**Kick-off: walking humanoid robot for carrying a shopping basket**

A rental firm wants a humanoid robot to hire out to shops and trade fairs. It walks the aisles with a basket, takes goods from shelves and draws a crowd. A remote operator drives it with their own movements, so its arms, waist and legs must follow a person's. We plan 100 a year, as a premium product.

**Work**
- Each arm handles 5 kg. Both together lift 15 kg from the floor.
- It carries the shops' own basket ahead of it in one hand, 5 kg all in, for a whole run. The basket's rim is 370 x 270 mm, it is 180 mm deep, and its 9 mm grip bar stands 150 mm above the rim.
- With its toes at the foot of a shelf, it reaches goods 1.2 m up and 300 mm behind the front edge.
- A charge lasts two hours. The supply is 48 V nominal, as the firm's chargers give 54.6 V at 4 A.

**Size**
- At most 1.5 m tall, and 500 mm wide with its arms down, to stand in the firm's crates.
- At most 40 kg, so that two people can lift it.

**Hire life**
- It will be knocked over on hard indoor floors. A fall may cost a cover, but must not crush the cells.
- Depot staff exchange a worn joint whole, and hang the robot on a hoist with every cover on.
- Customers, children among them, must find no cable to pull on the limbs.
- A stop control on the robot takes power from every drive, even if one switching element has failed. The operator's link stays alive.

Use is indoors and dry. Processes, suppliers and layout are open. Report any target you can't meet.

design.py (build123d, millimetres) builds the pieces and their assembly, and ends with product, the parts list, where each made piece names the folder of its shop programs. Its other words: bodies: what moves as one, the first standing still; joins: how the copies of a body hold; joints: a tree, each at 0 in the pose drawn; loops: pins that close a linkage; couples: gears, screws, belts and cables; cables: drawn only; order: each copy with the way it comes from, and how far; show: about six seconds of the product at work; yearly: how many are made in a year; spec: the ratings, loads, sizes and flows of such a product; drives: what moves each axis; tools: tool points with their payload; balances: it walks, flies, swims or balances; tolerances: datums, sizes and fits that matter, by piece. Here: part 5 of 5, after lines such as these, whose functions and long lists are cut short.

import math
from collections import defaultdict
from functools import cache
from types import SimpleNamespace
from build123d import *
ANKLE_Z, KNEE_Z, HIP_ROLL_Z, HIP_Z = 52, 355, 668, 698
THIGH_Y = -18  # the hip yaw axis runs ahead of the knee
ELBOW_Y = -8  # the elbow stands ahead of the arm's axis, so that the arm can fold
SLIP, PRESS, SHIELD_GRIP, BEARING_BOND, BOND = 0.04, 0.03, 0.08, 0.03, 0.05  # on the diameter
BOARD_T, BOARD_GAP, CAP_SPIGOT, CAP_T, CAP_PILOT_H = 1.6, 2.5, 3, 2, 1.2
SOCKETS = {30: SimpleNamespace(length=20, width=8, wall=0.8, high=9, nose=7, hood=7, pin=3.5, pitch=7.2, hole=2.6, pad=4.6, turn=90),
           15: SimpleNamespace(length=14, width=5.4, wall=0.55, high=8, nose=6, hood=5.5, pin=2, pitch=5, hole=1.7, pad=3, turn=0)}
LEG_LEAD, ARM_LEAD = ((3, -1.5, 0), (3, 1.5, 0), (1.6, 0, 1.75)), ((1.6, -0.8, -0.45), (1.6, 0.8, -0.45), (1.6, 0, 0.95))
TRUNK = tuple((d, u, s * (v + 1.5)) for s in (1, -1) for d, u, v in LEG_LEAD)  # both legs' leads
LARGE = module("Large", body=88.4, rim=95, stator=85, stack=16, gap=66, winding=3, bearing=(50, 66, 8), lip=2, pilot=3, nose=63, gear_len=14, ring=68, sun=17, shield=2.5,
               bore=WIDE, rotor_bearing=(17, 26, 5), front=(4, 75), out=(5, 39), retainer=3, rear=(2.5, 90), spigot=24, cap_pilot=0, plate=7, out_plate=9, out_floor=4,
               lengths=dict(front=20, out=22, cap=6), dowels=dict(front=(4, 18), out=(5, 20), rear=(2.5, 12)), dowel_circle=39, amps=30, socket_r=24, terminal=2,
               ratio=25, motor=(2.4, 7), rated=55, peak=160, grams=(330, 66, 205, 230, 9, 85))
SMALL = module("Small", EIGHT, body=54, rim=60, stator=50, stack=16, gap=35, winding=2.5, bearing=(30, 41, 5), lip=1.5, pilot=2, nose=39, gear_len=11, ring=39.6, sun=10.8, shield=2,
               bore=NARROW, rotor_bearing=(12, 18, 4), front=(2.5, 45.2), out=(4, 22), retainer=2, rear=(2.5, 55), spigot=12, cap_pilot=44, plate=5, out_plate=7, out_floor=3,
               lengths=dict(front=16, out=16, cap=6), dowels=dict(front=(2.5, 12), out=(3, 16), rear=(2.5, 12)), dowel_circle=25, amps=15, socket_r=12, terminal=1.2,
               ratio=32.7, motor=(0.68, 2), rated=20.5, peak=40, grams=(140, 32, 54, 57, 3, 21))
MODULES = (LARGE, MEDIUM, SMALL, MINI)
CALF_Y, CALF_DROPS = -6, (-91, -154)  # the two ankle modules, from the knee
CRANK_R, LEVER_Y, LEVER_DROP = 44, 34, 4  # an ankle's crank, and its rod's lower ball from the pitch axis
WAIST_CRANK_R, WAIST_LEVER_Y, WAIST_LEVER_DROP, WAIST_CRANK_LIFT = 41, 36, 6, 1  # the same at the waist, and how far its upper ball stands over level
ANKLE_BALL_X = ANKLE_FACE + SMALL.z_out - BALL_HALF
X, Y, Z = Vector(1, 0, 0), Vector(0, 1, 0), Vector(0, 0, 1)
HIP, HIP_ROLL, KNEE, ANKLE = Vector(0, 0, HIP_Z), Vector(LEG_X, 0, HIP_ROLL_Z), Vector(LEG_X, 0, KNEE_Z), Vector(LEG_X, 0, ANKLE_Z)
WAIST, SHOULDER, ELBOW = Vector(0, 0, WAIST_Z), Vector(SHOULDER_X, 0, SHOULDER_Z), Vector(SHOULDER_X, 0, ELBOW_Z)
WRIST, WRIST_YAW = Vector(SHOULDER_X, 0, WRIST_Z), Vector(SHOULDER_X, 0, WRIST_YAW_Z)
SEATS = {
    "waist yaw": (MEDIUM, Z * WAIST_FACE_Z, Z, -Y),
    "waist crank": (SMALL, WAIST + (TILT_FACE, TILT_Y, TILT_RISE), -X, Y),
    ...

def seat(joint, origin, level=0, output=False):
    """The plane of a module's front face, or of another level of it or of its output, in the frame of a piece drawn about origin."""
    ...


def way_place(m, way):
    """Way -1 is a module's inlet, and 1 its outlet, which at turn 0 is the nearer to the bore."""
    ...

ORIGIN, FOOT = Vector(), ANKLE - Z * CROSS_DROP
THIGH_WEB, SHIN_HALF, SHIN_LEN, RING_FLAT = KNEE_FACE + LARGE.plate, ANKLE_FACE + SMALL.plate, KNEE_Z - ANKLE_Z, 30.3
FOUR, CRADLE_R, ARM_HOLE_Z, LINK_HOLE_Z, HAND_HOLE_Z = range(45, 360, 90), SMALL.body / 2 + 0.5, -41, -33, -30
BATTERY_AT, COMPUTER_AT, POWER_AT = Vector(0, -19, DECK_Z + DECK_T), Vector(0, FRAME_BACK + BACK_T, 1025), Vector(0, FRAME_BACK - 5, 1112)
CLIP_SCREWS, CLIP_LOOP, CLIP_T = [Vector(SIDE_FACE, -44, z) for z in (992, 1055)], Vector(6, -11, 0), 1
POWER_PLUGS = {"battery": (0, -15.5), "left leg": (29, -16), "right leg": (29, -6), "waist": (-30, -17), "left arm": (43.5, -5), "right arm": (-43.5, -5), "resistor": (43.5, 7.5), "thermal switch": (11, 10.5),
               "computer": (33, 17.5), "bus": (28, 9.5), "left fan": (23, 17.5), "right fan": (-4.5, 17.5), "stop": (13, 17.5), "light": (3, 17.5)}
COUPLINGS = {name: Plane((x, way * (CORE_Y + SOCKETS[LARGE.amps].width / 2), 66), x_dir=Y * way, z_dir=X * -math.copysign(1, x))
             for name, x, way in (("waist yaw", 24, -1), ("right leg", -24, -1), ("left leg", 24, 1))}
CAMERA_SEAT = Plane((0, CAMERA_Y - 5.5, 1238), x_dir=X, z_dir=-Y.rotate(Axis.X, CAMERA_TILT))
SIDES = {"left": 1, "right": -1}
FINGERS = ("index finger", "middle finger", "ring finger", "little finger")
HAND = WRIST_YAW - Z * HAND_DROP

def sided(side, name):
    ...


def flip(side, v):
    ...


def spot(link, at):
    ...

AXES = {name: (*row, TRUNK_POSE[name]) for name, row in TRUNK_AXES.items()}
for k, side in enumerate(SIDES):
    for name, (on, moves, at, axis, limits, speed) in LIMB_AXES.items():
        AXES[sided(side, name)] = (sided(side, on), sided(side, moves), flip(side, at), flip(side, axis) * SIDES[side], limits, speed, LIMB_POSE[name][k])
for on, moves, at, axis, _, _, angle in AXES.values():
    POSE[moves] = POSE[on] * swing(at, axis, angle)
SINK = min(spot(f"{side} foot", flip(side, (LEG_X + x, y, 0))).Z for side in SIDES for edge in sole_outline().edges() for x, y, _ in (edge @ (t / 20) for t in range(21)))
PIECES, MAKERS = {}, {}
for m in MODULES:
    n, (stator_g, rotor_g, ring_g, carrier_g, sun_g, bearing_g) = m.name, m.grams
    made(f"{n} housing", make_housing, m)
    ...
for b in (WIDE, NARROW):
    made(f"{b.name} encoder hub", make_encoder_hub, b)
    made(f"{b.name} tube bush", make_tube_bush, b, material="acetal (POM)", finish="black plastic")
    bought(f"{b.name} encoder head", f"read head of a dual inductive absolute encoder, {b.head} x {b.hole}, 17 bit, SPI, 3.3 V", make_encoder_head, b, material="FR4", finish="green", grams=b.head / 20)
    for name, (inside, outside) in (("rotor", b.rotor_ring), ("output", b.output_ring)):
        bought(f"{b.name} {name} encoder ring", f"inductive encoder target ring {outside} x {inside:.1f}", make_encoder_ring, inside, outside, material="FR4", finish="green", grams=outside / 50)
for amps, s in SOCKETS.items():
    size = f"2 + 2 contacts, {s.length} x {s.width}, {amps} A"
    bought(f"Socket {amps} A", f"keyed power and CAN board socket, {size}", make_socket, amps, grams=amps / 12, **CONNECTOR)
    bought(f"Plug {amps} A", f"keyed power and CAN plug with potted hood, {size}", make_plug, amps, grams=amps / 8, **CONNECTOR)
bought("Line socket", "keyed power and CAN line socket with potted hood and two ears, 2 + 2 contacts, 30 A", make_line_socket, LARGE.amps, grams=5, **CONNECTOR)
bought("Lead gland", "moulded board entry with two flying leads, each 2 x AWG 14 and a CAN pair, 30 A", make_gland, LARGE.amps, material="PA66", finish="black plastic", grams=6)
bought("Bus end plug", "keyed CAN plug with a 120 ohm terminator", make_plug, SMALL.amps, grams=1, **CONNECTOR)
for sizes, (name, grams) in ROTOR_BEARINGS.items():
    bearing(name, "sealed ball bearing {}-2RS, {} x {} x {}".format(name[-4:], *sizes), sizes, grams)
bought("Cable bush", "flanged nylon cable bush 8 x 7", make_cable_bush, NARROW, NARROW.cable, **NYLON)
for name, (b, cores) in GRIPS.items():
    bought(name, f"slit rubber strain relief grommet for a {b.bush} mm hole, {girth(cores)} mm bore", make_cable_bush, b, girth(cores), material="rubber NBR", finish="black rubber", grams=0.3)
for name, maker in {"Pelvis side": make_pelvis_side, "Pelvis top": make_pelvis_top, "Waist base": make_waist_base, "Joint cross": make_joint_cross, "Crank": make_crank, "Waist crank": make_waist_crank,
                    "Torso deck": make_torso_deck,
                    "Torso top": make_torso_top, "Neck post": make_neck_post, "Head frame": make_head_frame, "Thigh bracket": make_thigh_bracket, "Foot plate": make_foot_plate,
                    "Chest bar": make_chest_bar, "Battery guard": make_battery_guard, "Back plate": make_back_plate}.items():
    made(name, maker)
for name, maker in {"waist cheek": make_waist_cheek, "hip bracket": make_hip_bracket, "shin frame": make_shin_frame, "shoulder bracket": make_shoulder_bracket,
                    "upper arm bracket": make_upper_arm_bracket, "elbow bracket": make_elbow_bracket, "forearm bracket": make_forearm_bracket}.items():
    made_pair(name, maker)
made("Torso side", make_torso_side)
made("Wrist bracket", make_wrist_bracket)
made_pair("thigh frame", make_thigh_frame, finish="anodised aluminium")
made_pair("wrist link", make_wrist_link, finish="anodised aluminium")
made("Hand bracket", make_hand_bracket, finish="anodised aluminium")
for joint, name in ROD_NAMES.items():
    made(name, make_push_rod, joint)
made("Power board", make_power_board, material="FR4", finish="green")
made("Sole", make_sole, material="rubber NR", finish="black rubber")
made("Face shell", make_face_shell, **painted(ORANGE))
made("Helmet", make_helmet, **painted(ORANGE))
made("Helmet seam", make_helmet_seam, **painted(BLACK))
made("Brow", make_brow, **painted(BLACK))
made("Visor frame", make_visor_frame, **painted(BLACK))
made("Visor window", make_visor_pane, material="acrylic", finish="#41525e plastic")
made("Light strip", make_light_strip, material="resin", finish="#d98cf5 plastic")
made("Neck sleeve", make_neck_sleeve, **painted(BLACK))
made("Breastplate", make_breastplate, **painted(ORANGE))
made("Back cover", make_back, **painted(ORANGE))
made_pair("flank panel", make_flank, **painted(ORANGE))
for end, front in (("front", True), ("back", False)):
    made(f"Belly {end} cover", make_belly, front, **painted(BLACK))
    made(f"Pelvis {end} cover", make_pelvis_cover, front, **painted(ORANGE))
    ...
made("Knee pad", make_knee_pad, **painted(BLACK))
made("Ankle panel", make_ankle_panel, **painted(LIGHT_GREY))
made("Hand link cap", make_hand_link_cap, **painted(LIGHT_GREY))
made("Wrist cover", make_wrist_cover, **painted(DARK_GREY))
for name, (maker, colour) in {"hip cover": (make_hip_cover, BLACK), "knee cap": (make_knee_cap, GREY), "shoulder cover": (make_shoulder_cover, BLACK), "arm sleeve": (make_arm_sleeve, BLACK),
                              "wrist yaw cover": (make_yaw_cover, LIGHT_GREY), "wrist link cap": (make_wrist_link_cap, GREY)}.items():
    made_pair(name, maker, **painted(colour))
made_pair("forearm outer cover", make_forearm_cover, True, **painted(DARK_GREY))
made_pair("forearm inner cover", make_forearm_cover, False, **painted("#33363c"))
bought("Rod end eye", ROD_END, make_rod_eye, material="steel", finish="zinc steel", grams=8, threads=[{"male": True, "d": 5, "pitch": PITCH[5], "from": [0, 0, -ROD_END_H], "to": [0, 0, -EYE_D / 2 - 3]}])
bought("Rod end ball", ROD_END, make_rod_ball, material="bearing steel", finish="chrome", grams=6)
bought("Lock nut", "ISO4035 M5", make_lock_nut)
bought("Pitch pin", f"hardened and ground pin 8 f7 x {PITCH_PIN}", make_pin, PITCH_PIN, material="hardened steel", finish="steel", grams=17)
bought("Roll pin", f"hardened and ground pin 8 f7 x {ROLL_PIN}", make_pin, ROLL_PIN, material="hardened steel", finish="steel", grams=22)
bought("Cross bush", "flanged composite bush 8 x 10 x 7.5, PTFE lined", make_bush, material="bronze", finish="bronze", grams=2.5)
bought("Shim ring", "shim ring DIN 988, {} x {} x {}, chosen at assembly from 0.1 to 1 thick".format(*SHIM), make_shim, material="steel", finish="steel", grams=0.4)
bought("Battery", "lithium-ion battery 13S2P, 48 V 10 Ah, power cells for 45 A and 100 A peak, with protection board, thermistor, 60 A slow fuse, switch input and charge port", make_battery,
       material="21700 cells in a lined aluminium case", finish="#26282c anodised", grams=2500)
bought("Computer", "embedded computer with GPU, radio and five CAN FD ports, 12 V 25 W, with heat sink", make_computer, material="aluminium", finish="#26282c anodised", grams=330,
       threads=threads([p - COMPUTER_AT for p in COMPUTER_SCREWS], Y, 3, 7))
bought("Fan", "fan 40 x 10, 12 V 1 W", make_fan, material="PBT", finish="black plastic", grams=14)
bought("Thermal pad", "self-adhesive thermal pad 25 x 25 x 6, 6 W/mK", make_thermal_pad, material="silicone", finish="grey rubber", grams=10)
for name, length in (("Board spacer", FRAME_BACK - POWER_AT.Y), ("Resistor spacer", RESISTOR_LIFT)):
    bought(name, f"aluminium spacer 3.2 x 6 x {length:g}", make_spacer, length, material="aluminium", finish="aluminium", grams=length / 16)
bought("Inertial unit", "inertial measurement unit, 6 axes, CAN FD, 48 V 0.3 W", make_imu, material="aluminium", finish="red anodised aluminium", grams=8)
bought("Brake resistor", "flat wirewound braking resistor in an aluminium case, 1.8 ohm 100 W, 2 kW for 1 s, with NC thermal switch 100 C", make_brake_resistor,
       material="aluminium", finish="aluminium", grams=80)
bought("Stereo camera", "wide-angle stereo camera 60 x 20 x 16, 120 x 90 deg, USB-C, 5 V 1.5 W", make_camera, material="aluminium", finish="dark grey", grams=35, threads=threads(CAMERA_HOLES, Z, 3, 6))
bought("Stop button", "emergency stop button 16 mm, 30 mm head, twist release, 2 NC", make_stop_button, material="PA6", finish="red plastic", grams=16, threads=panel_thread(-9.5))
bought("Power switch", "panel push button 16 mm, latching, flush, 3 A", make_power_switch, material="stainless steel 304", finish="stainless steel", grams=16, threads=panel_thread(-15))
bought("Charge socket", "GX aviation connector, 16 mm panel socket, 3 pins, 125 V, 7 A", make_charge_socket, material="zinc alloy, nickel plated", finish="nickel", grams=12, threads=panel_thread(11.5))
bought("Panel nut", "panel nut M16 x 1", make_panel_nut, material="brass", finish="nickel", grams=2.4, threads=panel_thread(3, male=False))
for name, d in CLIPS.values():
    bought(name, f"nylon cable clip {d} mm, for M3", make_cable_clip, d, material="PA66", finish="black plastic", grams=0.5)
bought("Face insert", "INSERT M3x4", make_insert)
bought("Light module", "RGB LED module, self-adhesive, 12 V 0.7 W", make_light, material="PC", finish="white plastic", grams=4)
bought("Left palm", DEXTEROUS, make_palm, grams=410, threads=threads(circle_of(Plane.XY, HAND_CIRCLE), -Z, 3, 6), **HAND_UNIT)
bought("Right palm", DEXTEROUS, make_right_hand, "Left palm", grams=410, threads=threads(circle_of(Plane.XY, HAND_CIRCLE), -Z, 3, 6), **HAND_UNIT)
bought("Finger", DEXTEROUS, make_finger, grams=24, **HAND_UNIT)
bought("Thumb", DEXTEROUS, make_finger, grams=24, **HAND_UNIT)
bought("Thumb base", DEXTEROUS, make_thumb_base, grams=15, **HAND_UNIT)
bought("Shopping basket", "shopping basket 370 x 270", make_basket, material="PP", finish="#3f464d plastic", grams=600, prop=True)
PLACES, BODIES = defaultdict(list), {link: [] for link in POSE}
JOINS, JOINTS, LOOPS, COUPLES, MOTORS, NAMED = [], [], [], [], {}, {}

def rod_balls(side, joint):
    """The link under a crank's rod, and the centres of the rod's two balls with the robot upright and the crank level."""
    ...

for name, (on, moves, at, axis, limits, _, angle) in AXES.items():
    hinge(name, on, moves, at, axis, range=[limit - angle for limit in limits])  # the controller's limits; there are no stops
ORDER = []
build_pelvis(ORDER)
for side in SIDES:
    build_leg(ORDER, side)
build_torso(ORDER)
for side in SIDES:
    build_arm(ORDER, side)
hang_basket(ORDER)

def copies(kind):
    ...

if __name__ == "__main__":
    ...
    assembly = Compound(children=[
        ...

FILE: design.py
        *copies("Left upper arm bracket"),  # Left upper arm bracket
        *copies("Left arm sleeve"),  # Left arm sleeve
        *copies("Left elbow bracket"),  # Left elbow bracket
        *copies("Left elbow front cover"),  # Left elbow front cover
        *copies("Left elbow back cover"),  # Left elbow back cover
        *copies("Left forearm bracket"),  # Left forearm bracket
        *copies("Left forearm inner cover"),  # Left forearm inner cover
        *copies("Left forearm outer cover"),  # Left forearm outer cover
        *copies("Wrist bracket"),  # Wrist bracket
        *copies("Mini housing"),  # Mini housing
        *copies("Mini output bearing outer ring"),  # Mini output bearing outer ring
        *copies("Mini output bearing inner ring"),  # Mini output bearing inner ring
        *copies("Mini ring gear"),  # Mini ring gear
        *copies("Mini planet carrier"),  # Mini planet carrier
        *copies("Mini sun gear"),  # Mini sun gear
        *copies("Mini output flange"),  # Mini output flange
        *copies("Mini cable tube"),  # Mini cable tube
        *copies("Dowel 2x12"),  # Dowel 2x12
        *copies("Mini bearing shield"),  # Mini bearing shield
        *copies("Mini motor stator"),  # Mini motor stator
        *copies("Mini motor rotor"),  # Mini motor rotor
        *copies("Mini rotor hub"),  # Mini rotor hub
        *copies("Mini driver board"),  # Mini driver board
        *copies("Mini rear cap"),  # Mini rear cap
        *copies("Mini cap seal"),  # Mini cap seal
        *copies("Screw M2x12, thread lock"),  # Screw M2x12, thread lock
        *copies("Wrist cover"),  # Wrist cover
        *copies("Left wrist link"),  # Left wrist link
        *copies("Left wrist yaw cover"),  # Left wrist yaw cover
        *copies("Left wrist link cap"),  # Left wrist link cap
        *copies("Hand bracket"),  # Hand bracket
        *copies("Left palm"),  # Left palm
        *copies("Thumb base"),  # Thumb base
        *copies("Thumb"),  # Thumb
        *copies("Finger"),  # Finger
        *copies("Hand link cap"),  # Hand link cap
        *copies("Left shoulder front cap"),  # Left shoulder front cap
        *copies("Left shoulder back cap"),  # Left shoulder back cap
        *copies("Right shoulder bracket"),  # Right shoulder bracket
        *copies("Right shoulder cover"),  # Right shoulder cover
        *copies("Right upper arm bracket"),  # Right upper arm bracket
        *copies("Right arm sleeve"),  # Right arm sleeve
        *copies("Right elbow bracket"),  # Right elbow bracket
        *copies("Right elbow front cover"),  # Right elbow front cover
        *copies("Right elbow back cover"),  # Right elbow back cover
        *copies("Right forearm bracket"),  # Right forearm bracket
        *copies("Right forearm inner cover"),  # Right forearm inner cover
        *copies("Right forearm outer cover"),  # Right forearm outer cover
        *copies("Right wrist link"),  # Right wrist link
        *copies("Right wrist yaw cover"),  # Right wrist yaw cover
        *copies("Right wrist link cap"),  # Right wrist link cap
        *copies("Right palm"),  # Right palm
        *copies("Right shoulder front cap"),  # Right shoulder front cap
        *copies("Right shoulder back cap"),  # Right shoulder back cap
        *copies("Shopping basket"),  # Shopping basket
    ])


# ================================================================ product
ARM_LOAD_KG, FLOOR_LIFT_KG, BEND = 5, 15, 3


def waist_lever(joint):
    """The lever of the left waist rod about a joint's axis, with the robot upright."""
    (_, upper, lower), (at, axis) = rod_balls("left", "waist crank"), AXES[joint][2:4]
    return abs((lower - at).cross((upper + Z * WAIST_CRANK_LIFT - lower).normalized()).dot(axis))


def drive(name):
    speed = round(math.degrees(AXES[name][5]))
    side, _, joint = name.partition(" ")
    if name in MOTORS:
        m, motor = MOTORS[name]
        peak = SMALL.peak if joint == "shoulder pitch" else m.peak  # its driver holds it to what the arm's other joints bear
        return {"joint": name, "by": motor, "rated": m.rated, "peak": peak, "speed": speed}
    if joint in ("ankle pitch", "ankle roll") or side == "waist":
        # Both motors work both axes, through their cranks and rods. Each axis names one of them, with the torque that the two give
        # while the joint is straight; at the end of a range that falls by a seventh at the waist and by a third at the ankle
        pitch = joint.endswith("pitch")
        cranks = [f"{s} waist crank" for s in SIDES] if side == "waist" else [f"{side} {c} ankle crank" for c in ("upper", "lower")]
        gain = 2 * waist_lever(name) / waist_lever(cranks[0]) if side == "waist" else 2 * (LEVER_Y if pitch else ANKLE_BALL_X) / CRANK_R
        return {"joint": name, "by": MOTORS[cranks[not pitch]][1], "rated": round(SMALL.rated * gain), "peak": round(SMALL.peak * gain), "speed": speed,
                "with": name.replace("pitch", "roll") if pitch else name.replace("roll", "pitch")}
    return {"joint": name, "by": [NAMED[link] for link in AXES[name][:2]], "rated": 0.9, "peak": 1.5, "speed": speed}


def course(cores, points, side="", across=None):
    """The middle of a cable, by the corners (link, place with the robot upright) of its way. Gives its stations: link, place, direction, and the direction across it.
    Each corner is rounded, so that no core bends to less than BEND diameters."""
    links = [sided(side, link) for link, _ in points]
    spots = [spot(link, flip(side, at)) for link, (_, at) in zip(links, points)]
    runs, radius = [(b - a).normalized() for a, b in zip(spots, spots[1:])], max(BEND * d + math.hypot(u, v) for d, u, v in cores)
    across = across or runs[0].cross(runs[1]).normalized()
    stations = [(links[0], spots[0], runs[0], across)]
    for link, at, before, after in zip(links[1:], spots[1:], runs, runs[1:]):
        turn, axis = before.get_angle(after), before.cross(after).normalized()
        centre, count = at + (axis.cross(before) - before * math.tan(math.radians(turn / 2))) * radius, math.ceil(turn / 30)
        for k in range(count + 1):
            way, across_here = (v.rotate(Axis(ORIGIN, axis), turn * k / count) for v in (before, across))
            stations.append((link, centre + way.cross(axis) * radius, way, across_here))
        across = across_here
    stations.append((links[-1], spots[-1], runs[-1], across))
    return [here for here, then in zip(stations, stations[1:]) if (then[1] - here[1]).length > 1] + stations[-1:]


def strands(cores, stations):
    return [{"d": d, "finish": "black rubber", "through": [[link, list(at + across * u + way.cross(across) * v), list(way)] for link, at, way, across in stations]} for d, u, v in cores]


def lead(cores, points, side="", across=None):
    return strands(cores, course(cores, points, side, across))


def cable(d, points):
    return lead([(d, 0, 0)], points, across=X)


def twin(d, points, pitch=None):
    """Two cores side by side."""
    return lead([(d, s * (pitch or d) / 2, 0) for s in (1, -1)], points, across=X)


def on(link, origin, *points):
    return [(link, origin + at) for at in points]


def ends(joint):
    """The links on the two sides of a module."""
    return [link.removeprefix("left ") for link in AXES.get(joint, AXES.get("left " + joint))[:2]]


# The ways of the cables. A module is fed by its inlet; its outlet feeds the next module through the bore.
# Behind the cap the outlet's lead lies in a loop, which lets its plug be pulled. On the modules in MIRRORED_LOOPS that lies on the other side.
REAR_LOOPS = {
    "hip roll": ((22, -26, -3.5), (-1, -24, -4), (0, 0, -5)),
    "hip yaw": ((-2.5, -1.5, -4), (0, 0, 30)),
    "knee": ((12, -5, -3.5), (8, -17, -3.5), (-3, -14, -3.5), (0, 0, -3.5)),
    "shoulder pitch": ((16, -18, -3.5), (-1, -16, -3.5), (0, 0, -3.5)),
    "Small": ((10.5, -14, -3), (-3, -14, -3.5), (0, 0, -3.5)),
    "Mini": ((10.5, -14, -3), (-4, -14, -3.5), (0, 0, -3.5)),
}
MIRRORED_LOOPS = ("hip yaw", "knee", "shoulder pitch")
# From each module's bore to the next module's inlet: lead, origin, corners.
LIMB_WAYS = {
    ("hip pitch", "hip roll"): (LEG_LEAD, HIP_ROLL, (-40, 0, 30), (-40, 44.5, 34)),
    ("hip roll", "hip yaw"): (LEG_LEAD, HIP_ROLL, (0, -43, 0), (0, -46, -57), (0, -22, -57)),
    ("hip yaw", "knee"): (LEG_LEAD, KNEE, (0, THIGH_Y, 160), (-20, -2.5, 70), (-24, 2, 53), (-46, 4, 52)),
    ("knee", "upper ankle crank"): (ARM_LEAD, KNEE, (40, 0, 0), (40, 12, -57.5), (-35.5, 12, -58.5)),
    ("upper ankle crank", "lower ankle crank"): (ARM_LEAD, KNEE, (36, CALF_Y, CALF_DROPS[0]), (35.5, 8, -130)),
    ("shoulder pitch", "shoulder roll"): (ARM_LEAD, SHOULDER, (-29.5, 0, 0), (-32.5, 14, 0), (-32.5, 33.5, 0)),
    ("shoulder roll", "shoulder yaw"): (ARM_LEAD, SHOULDER, (0, -38, 0), (0, -38, -41), (0, -20, -41), (-14, -14, -47)),
    ("shoulder yaw", "elbow"): (ARM_LEAD, ELBOW, (0, 0, 56.5), (-20, -6, 34), (-33, -8, 33)),
    ("elbow", "wrist roll"): (ARM_LEAD, ELBOW, (38, ELBOW_Y, 0), (38, 0, -41), (20, 0, -41), (14, -14, -47)),
    ("wrist roll", "wrist pitch"): (ARM_LEAD, WRIST, (0, 0, 30.5), (-30, 0, 26.5)),
    ("wrist pitch", "wrist yaw"): (ARM_LEAD, WRIST, (30.5, 0, 0), (31, 4.5, -33), (11, -8.5, -35), (4, 30, -34)),
}
HAND_WAY = ((0, -30.5, 0), (0, -30.5, HAND_HOLE_Z), (0, 0, HAND_HOLE_Z - 3), (0, 0, -48))
FAN_WAY = ((53.5, -24, 1058), (67, -20, 1058), (67, -12, 1050))
FORK, HALF_TRUNK = Z * 756, 1.5  # in the waist's bore the trunk parts into the two legs' leads
XT90, XT60, XT30, MICRO_FIT, JST_PH, JST_GH, JST_ZH = 16.5, 10.5, 16, 16, 8, 7, 6  # where a lead starts over the power board, in its plug


def behind(joint, *points):
    """Places behind a module's cap, from the level of its sockets' mouths: x toward the sockets, z into the module."""
    face, turn = seat(joint, ORIGIN, SEATS[joint][0].z_socket), -1 if joint in MIRRORED_LOOPS else 1
    return on(ends(joint)[0], ORIGIN, *(face.from_local_coords((x, turn * y, z)) for x, y, z in points))


def plug(joint, way):
    """The hood of the plug in a module's inlet (-1) or outlet (1)."""
    m = SEATS[joint][0]
    return behind(joint, way_place(m, way).position - Z * SOCKETS[m.amps].hood / 2)


def bore(joint, side=""):
    """From a module's outlet round into its tube. The right hip pitch module is turned round."""
    if joint == "hip pitch":
        return on("pelvis", HIP, *((x, SIDES[side] * y, 0) for x, y in ((2.5, 18), (2.5, -2.5), (30, 0))))
    return plug(joint, 1) + behind(joint, *(REAR_LOOPS.get(joint) or REAR_LOOPS[SEATS[joint][0].name]))


def on_right(points):
    return [(link, flip("right", at)) for link, at in points]


def power(top, straight, *names):
    """From the top of a plug on the power board, or from between two, and straight ahead."""
    at = sum((Vector(POWER_PLUGS[name][0], 0, POWER_PLUGS[name][1]) for name in names), ORIGIN) / len(names)
    return on("torso", POWER_AT + at - Y * (BOARD_T + top), ORIGIN, *([-Y * straight] if straight else []))


def clipped(top, bottom):
    """Down the front edge of a torso side, through its two clips."""
    x, y, _ = CLIP_SCREWS[0] + CLIP_LOOP
    return on("torso", Vector(x, y, 0), Z * top, Z * bottom)


def in_torso(*points):
    return on("torso", ORIGIN, *points)


def in_pelvis(*points):
    return on("pelvis", ORIGIN, *points)


def coupling(name, part, rise):
    """Straight along a coupling's hood, from so far above it into it."""
    s, mouth = SOCKETS[LARGE.amps], COUPLINGS[name]
    hood = HIP + mouth.from_local_coords(Z * (s.high + s.hood / 2 if part == "socket" else -s.hood / 2))
    return on("pelvis", hood, Z * rise, Z * math.copysign(s.length / 4, rise))


TRUNK_WAY = (in_pelvis(FORK) + on("waist", ORIGIN, Z * 822, (24, -3, 822), (35, -23, 831)) + in_torso((30.5, -37, 862), (41, -50, 902)) + clipped(1094.5, 948)[::-1]
             + in_torso((47.5, -56, 1103.5)) + power(XT60, 43, "left leg", "right leg")[::-1])


def leg_feed(s, drop, points):
    """A leg's half of the trunk, which leaves the waist toward the back (1) or the front (-1)."""
    half_trunk = [(link, at + way.cross(across) * s * HALF_TRUNK, -way, across * -s) for link, at, way, across in reversed(course(TRUNK, TRUNK_WAY, across=X)[1:])]
    return strands(LEG_LEAD, half_trunk + course(LEG_LEAD, on("pelvis", FORK + Y * s * HALF_TRUNK, ORIGIN, Z * -drop) + points, across=X * -s))

# Supply rails
#   48 V battery rail: 13S pack, 45 A steady and 100 A peak, 60 A slow fuse, to the power board (2 x AWG 10).
#     The power switch works the pack's own protection board (2.5 mm).
#   54.6 V charge line, 4 A: from the charge socket to the pack's charge port (4 mm), which lets no current out, so that the socket's pins are dead.
#   48 V drive rail, 45 A steady and 100 A peak: from the battery rail through two banks of four P-MOSFETs in series. Each bank's gates are held by
#     one of the stop button's two NC contacts (3 mm): pressed, or with its cable broken, it cuts all drives and leaves the computer running,
#     also if one bank has failed short. The computer can open each bank too, and tests both at every start by the rail's voltage.
#     A bank comes on slowly, to charge the rail, and goes off at once: a transistor empties its gates.
#   Braking current goes back into the pack. Over 55 V (a full pack, or the rail cut) a chopper leads it into the 1.8 ohm brake resistor (2 x AWG 18), which takes
#     1.7 kW there. If the chopper sticks, its 30 A open the 10 A slow fuse; the resistor's thermal switch (2 x AWG 26) opens both banks at 100 C.
#   12 V logic rail, behind a 3 A fuse: the board's step-down converter, 3 A, for computer (3.5 mm), both fans and the light module (2 x AWG 26 each).
#   No lead fits a plug of another supply: XT60 and XT30 sockets give 48 V, Micro-Fit and two-way PH 12 V; the resistor has a male XT30, its thermal switch a ZH.
#   5 V: the computer's USB port, for the camera (3.5 mm).
# Drives: each of the 29 motors hangs on the driver board in its own module, by three soldered leads, and its thermistor by two more. That board
#   reads the rotor's and the output's encoder ring through the encoder head. There are no brakes: with the drive rail cut the robot sinks,
#   unless it hangs on a hoist by two M8 eye bolts in the torso's top.
# Five branches, each with a fuse on the power board and a CAN FD port of its own (bus cable, 3.5 mm), chained from socket to socket through the bores.
# Their leads are drawn core by core: supply, ground, and the CAN pair as one.
#   each leg, 30 A, AWG 14 (both side by side as the trunk, as far as the pelvis): hip pitch, hip roll, hip yaw and knee; on through a 15 A fuse in
#     the lead, AWG 18, to both ankle cranks. The waist yaw is first in the right leg's line. The inertial unit is tapped off the left
#     leg's coupling through a 1 A fuse in its lead (2.5 mm)
#   waist, 15 A, AWG 18: right and left waist crank
#   each arm, 15 A, AWG 18: shoulder pitch, roll and yaw, elbow, wrist roll, pitch and yaw, and the hand with its own six drives
#   Each driver limits its motor's current, and the computer each branch's sum. A 120 ohm plug in the last free socket, or the hand, ends each bus.
# A lead's cores are fine-stranded and lie loose, so that they bear a joint's twist along the bore, between the grip in the output flange and the plug's potted hood.
# The fuses in the leads, and the plugs on the power board, the battery and the bought units, aren't drawn
CABLES = [
    *twin(5.5, power(XT90, 0, "battery") + in_torso((0, -32, 1101)), 10.9),
    *leg_feed(1, 30, in_pelvis((0, 47, 727)) + coupling("left leg", "plug", -22)),
    *lead(LEG_LEAD, in_pelvis((2.5, 28, 701), (-1, 27.5, 718), (-1.5, 56, 718.5)) + coupling("left leg", "socket", -20), across=Y),
    *cable(2.5, coupling("left leg", "plug", 21)[::-1] + in_pelvis((4, 51, 786))),
    *lead(LEG_LEAD, in_pelvis((0, -24, 747), (-2, -24, 729.5), (5, -49.5, 728.5)) + coupling("waist yaw", "socket", -18), across=X),
    *lead(LEG_LEAD, in_pelvis((0, -14, 747), (0, -14, 724), (-2, -49, 724)) + coupling("right leg", "plug", -22), across=X),
    *leg_feed(-1, 38, in_pelvis((0, -52, 718.5)) + coupling("waist yaw", "plug", -22)),
    *lead(LEG_LEAD, in_pelvis((-2.5, -28, 701), (1, -32.5, 711), (0.5, -59, 719)) + coupling("right leg", "socket", -19.5), across=Y),
    *lead(ARM_LEAD, power(XT30, 12, "waist") + in_torso((-46, -55.5, 1102)) + on_right(clipped(1100.5, 952.5)) + in_torso((-76, 2, 940)) + on_right(plug("waist crank", -1))),
    *lead(ARM_LEAD, on_right(bore("waist crank")) + bore("waist crank")[:0:-1][:2] + behind("waist crank", (15, -14, -3)) + plug("waist crank", -1)),
    *cable(4, in_torso((22, 64.5, 1138), (22, 49, 1138), (21, 36, 1140.5), (14, -30, 1138), (12, -32, 1095))),
    *cable(2.5, in_torso((-22, 53, 1138), (-22, 46, 1138), (-21, 36, 1140), (-14, -30, 1138), (-12, -32, 1095))),
    *twin(1.6, power(XT30, 10, "resistor") + in_torso((43, -2, 1098), (52.5, 18, 1094), (53, 44, 1093), (56, 46, 1060), (57, 48, 940), (50, 50, 929))),
    *cable(3.5, power(MICRO_FIT, 12.5, "computer") + in_torso((38.5, -1.5, 1102.5), (53.5, 17.5, 1105.5), (50, 48, 1103.5), (42, 50, 1065))),
    *cable(3.5, power(JST_GH, 19, "bus") + in_torso((38, 0, 1099), (52, 20, 1099), (52, 44, 1099), (34, 44, 1065))),
    *twin(1, power(JST_ZH, 10, "thermal switch") + in_torso((30, 14, 1141), (46, 42, 1139), (56, 50.5, 1096), (58.5, 54.5, 936), (50, 51, 922))),
    *cable(3, power(JST_PH, 13, "stop") + in_torso((-44, 3, 1128.5), (-52, 18, 1112), (-51, 42.5, 1101), (-22, 40, 1088.5), (-5, 37, 1088))),
    *twin(1, power(JST_PH, 11.5, "light") + in_torso((4, 1.5, 1146.5), (4, -1, 1231), (5, -33.5, 1231), (0, -44.5, 1204.5), (0, -54, 1204))),
    *cable(3.5, in_torso((-38, 46, 1065), (-51.5, 45.5, 1094.5), (-51, 10.5, 1095), (-5, -2, 1112.5), (-3, -1, 1261.5), CAMERA_SEAT.offset(-36).origin, CAMERA_SEAT.origin)),
    *twin(1, power(JST_PH, 20.5, "left fan") + in_torso((53.5, -25, 1103.5), *FAN_WAY)),
    *twin(1, power(JST_PH, 8, "right fan") + in_torso((-14.5, 2, 1116), (-53.5, -25, 1103.5)) + on_right(in_torso(*FAN_WAY))),
]
for side in SIDES:
    CABLES += lead(ARM_LEAD, power(XT30, 7.5, "left arm") + in_torso((55, 4, 1108)) + plug("shoulder pitch", -1), side)
    for (a, b), (cores, origin, *corners) in LIMB_WAYS.items():
        CABLES += lead(cores, bore(a, side) + on(ends(b)[0], origin, *corners) + plug(b, -1), side)
    CABLES += lead(ARM_LEAD, bore("wrist yaw") + on("hand", WRIST_YAW, *HAND_WAY), side)


def close_seats(m):
    """The seats of a module that are held closer than the lathe's usual band: diameter, level, band."""
    shield, (bore, outside, width) = m.z_shield - m.shield / 2, m.rotor_bearing
    front, back = m.z_front_bearing - width / 2, m.z_back_bearing - width / 2
    return {f"{m.name} housing": [(m.gear_d, shield, "JS6"), (m.bearing[1], m.z_gear / 2, "H6")],
            f"{m.name} bearing shield": [(m.gear_d + SHIELD_GRIP, shield, "js6"), *((outside + BEARING_BOND, z, "JS6") for z in (front, back))],
            f"{m.name} rotor hub": [(bore - BEARING_BOND, back, "js6")]}


def stance(side, ahead, lift):
    """Hip, knee and ankle angles that hold a level foot so far ahead of the hip and above the floor."""
    thigh, drop = HIP_Z - KNEE_Z, HIP_Z - SINK - ANKLE_Z - lift
    reach = math.hypot(ahead, drop)
    hip = math.degrees(math.atan2(ahead, drop) + math.acos((thigh ** 2 + reach ** 2 - SHIN_LEN ** 2) / (2 * thigh * reach)))
    knee = math.degrees(math.acos((reach ** 2 - thigh ** 2 - SHIN_LEN ** 2) / (2 * thigh * SHIN_LEN)))
    return {f"{side} hip pitch": hip, f"{side} knee": knee, f"{side} ankle pitch": knee - hip, f"{side} ankle roll": 0, f"{side} hip roll": 0, f"{side} hip yaw": 0}


def posture(seconds, left, right, angles):
    angles = stance("left", *left) | stance("right", *right) | angles
    return {"move": {name: round(angles.get(name, AXES[name][6]) - AXES[name][6], 1) for name in SHOWN}, "seconds": seconds}


def left_hand(fingers, thumb):
    return {**{f"left {finger}": fingers for finger in FINGERS}, "left thumb swing": 45, "left thumb bend": thumb}


CARRY = {"left shoulder roll": 20, "left shoulder yaw": 5, "left elbow": 108, "left wrist pitch": -20, "right shoulder pitch": 18, "right elbow": 98, "right wrist pitch": -61}
REACH = CARRY | {"waist yaw": 25, "waist roll": -3, "waist pitch": 0, "left hip yaw": 10, "left shoulder pitch": 70, "left shoulder roll": 24, "left shoulder yaw": 15, "left elbow": 25, "left wrist roll": 30,
                 "left wrist pitch": 0, "left wrist yaw": 15, "right shoulder roll": 16, "right shoulder yaw": -26, "right wrist roll": 4, "right wrist yaw": -2}
SHOWN = [name for name, row in AXES.items() if len(row) > 4 and (name.startswith("left") or not ("finger" in name or "thumb" in name))]
STAND = (20, 2)
SHOW = [posture(0.35, (-20, 70), (100, 6), CARRY), posture(0.3, (80, 45), (20, 3), CARRY), posture(0.3, (130, 2), (-50, 3), CARRY), posture(0.3, (80, 3), (-100, 45), CARRY),
        posture(0.3, (45, 3), (-30, 40), CARRY), posture(0.3, STAND, STAND, CARRY),
        posture(1.4, STAND, STAND, REACH | left_hand(5, -50)), posture(0.5, STAND, STAND, REACH | left_hand(60, -25)), posture(1.3, STAND, STAND, CARRY | left_hand(60, -25)),
        posture(0.4, (-30, 70), (110, 6), CARRY | left_hand(15, -45)), {"move": dict.fromkeys(SHOWN, 0), "seconds": 0.6}]
product = {
    "name": "Westlake humanoid robot",
    "yearly": 100,
    "balances": True,
    "pieces": {name: PIECES[name] for name in PLACES},
    "bodies": BODIES,
    "joins": JOINS,
    "joints": JOINTS,
    "loops": LOOPS,
    "couples": COUPLES,
    "drives": [drive(name) for name, row in AXES.items() if len(row) > 4],
    "tools": [{"on": NAMED[f"{side} hand"], "at": list(spot(f"{side} hand", flip(side, HAND + (-20, 0, -80)))), "payload_kg": ARM_LOAD_KG} for side in SIDES],
    "cables": CABLES,
    "order": ORDER,
    "show": SHOW,
    "tolerances": {name: {"features": [{"at": [d / 2, 0, z], "size": size} for d, z, size in seats]} for m in MODULES for name, seats in close_seats(m).items()},
    "spec": {"grams": 35000, "volts": 48, "watts": 200, "run_hours": 2,
             "loads": [{"on": NAMED[f"{side} hand"], "newtons": round(FLOOR_LIFT_KG * 9.81 / 2)} for side in SIDES]},
}
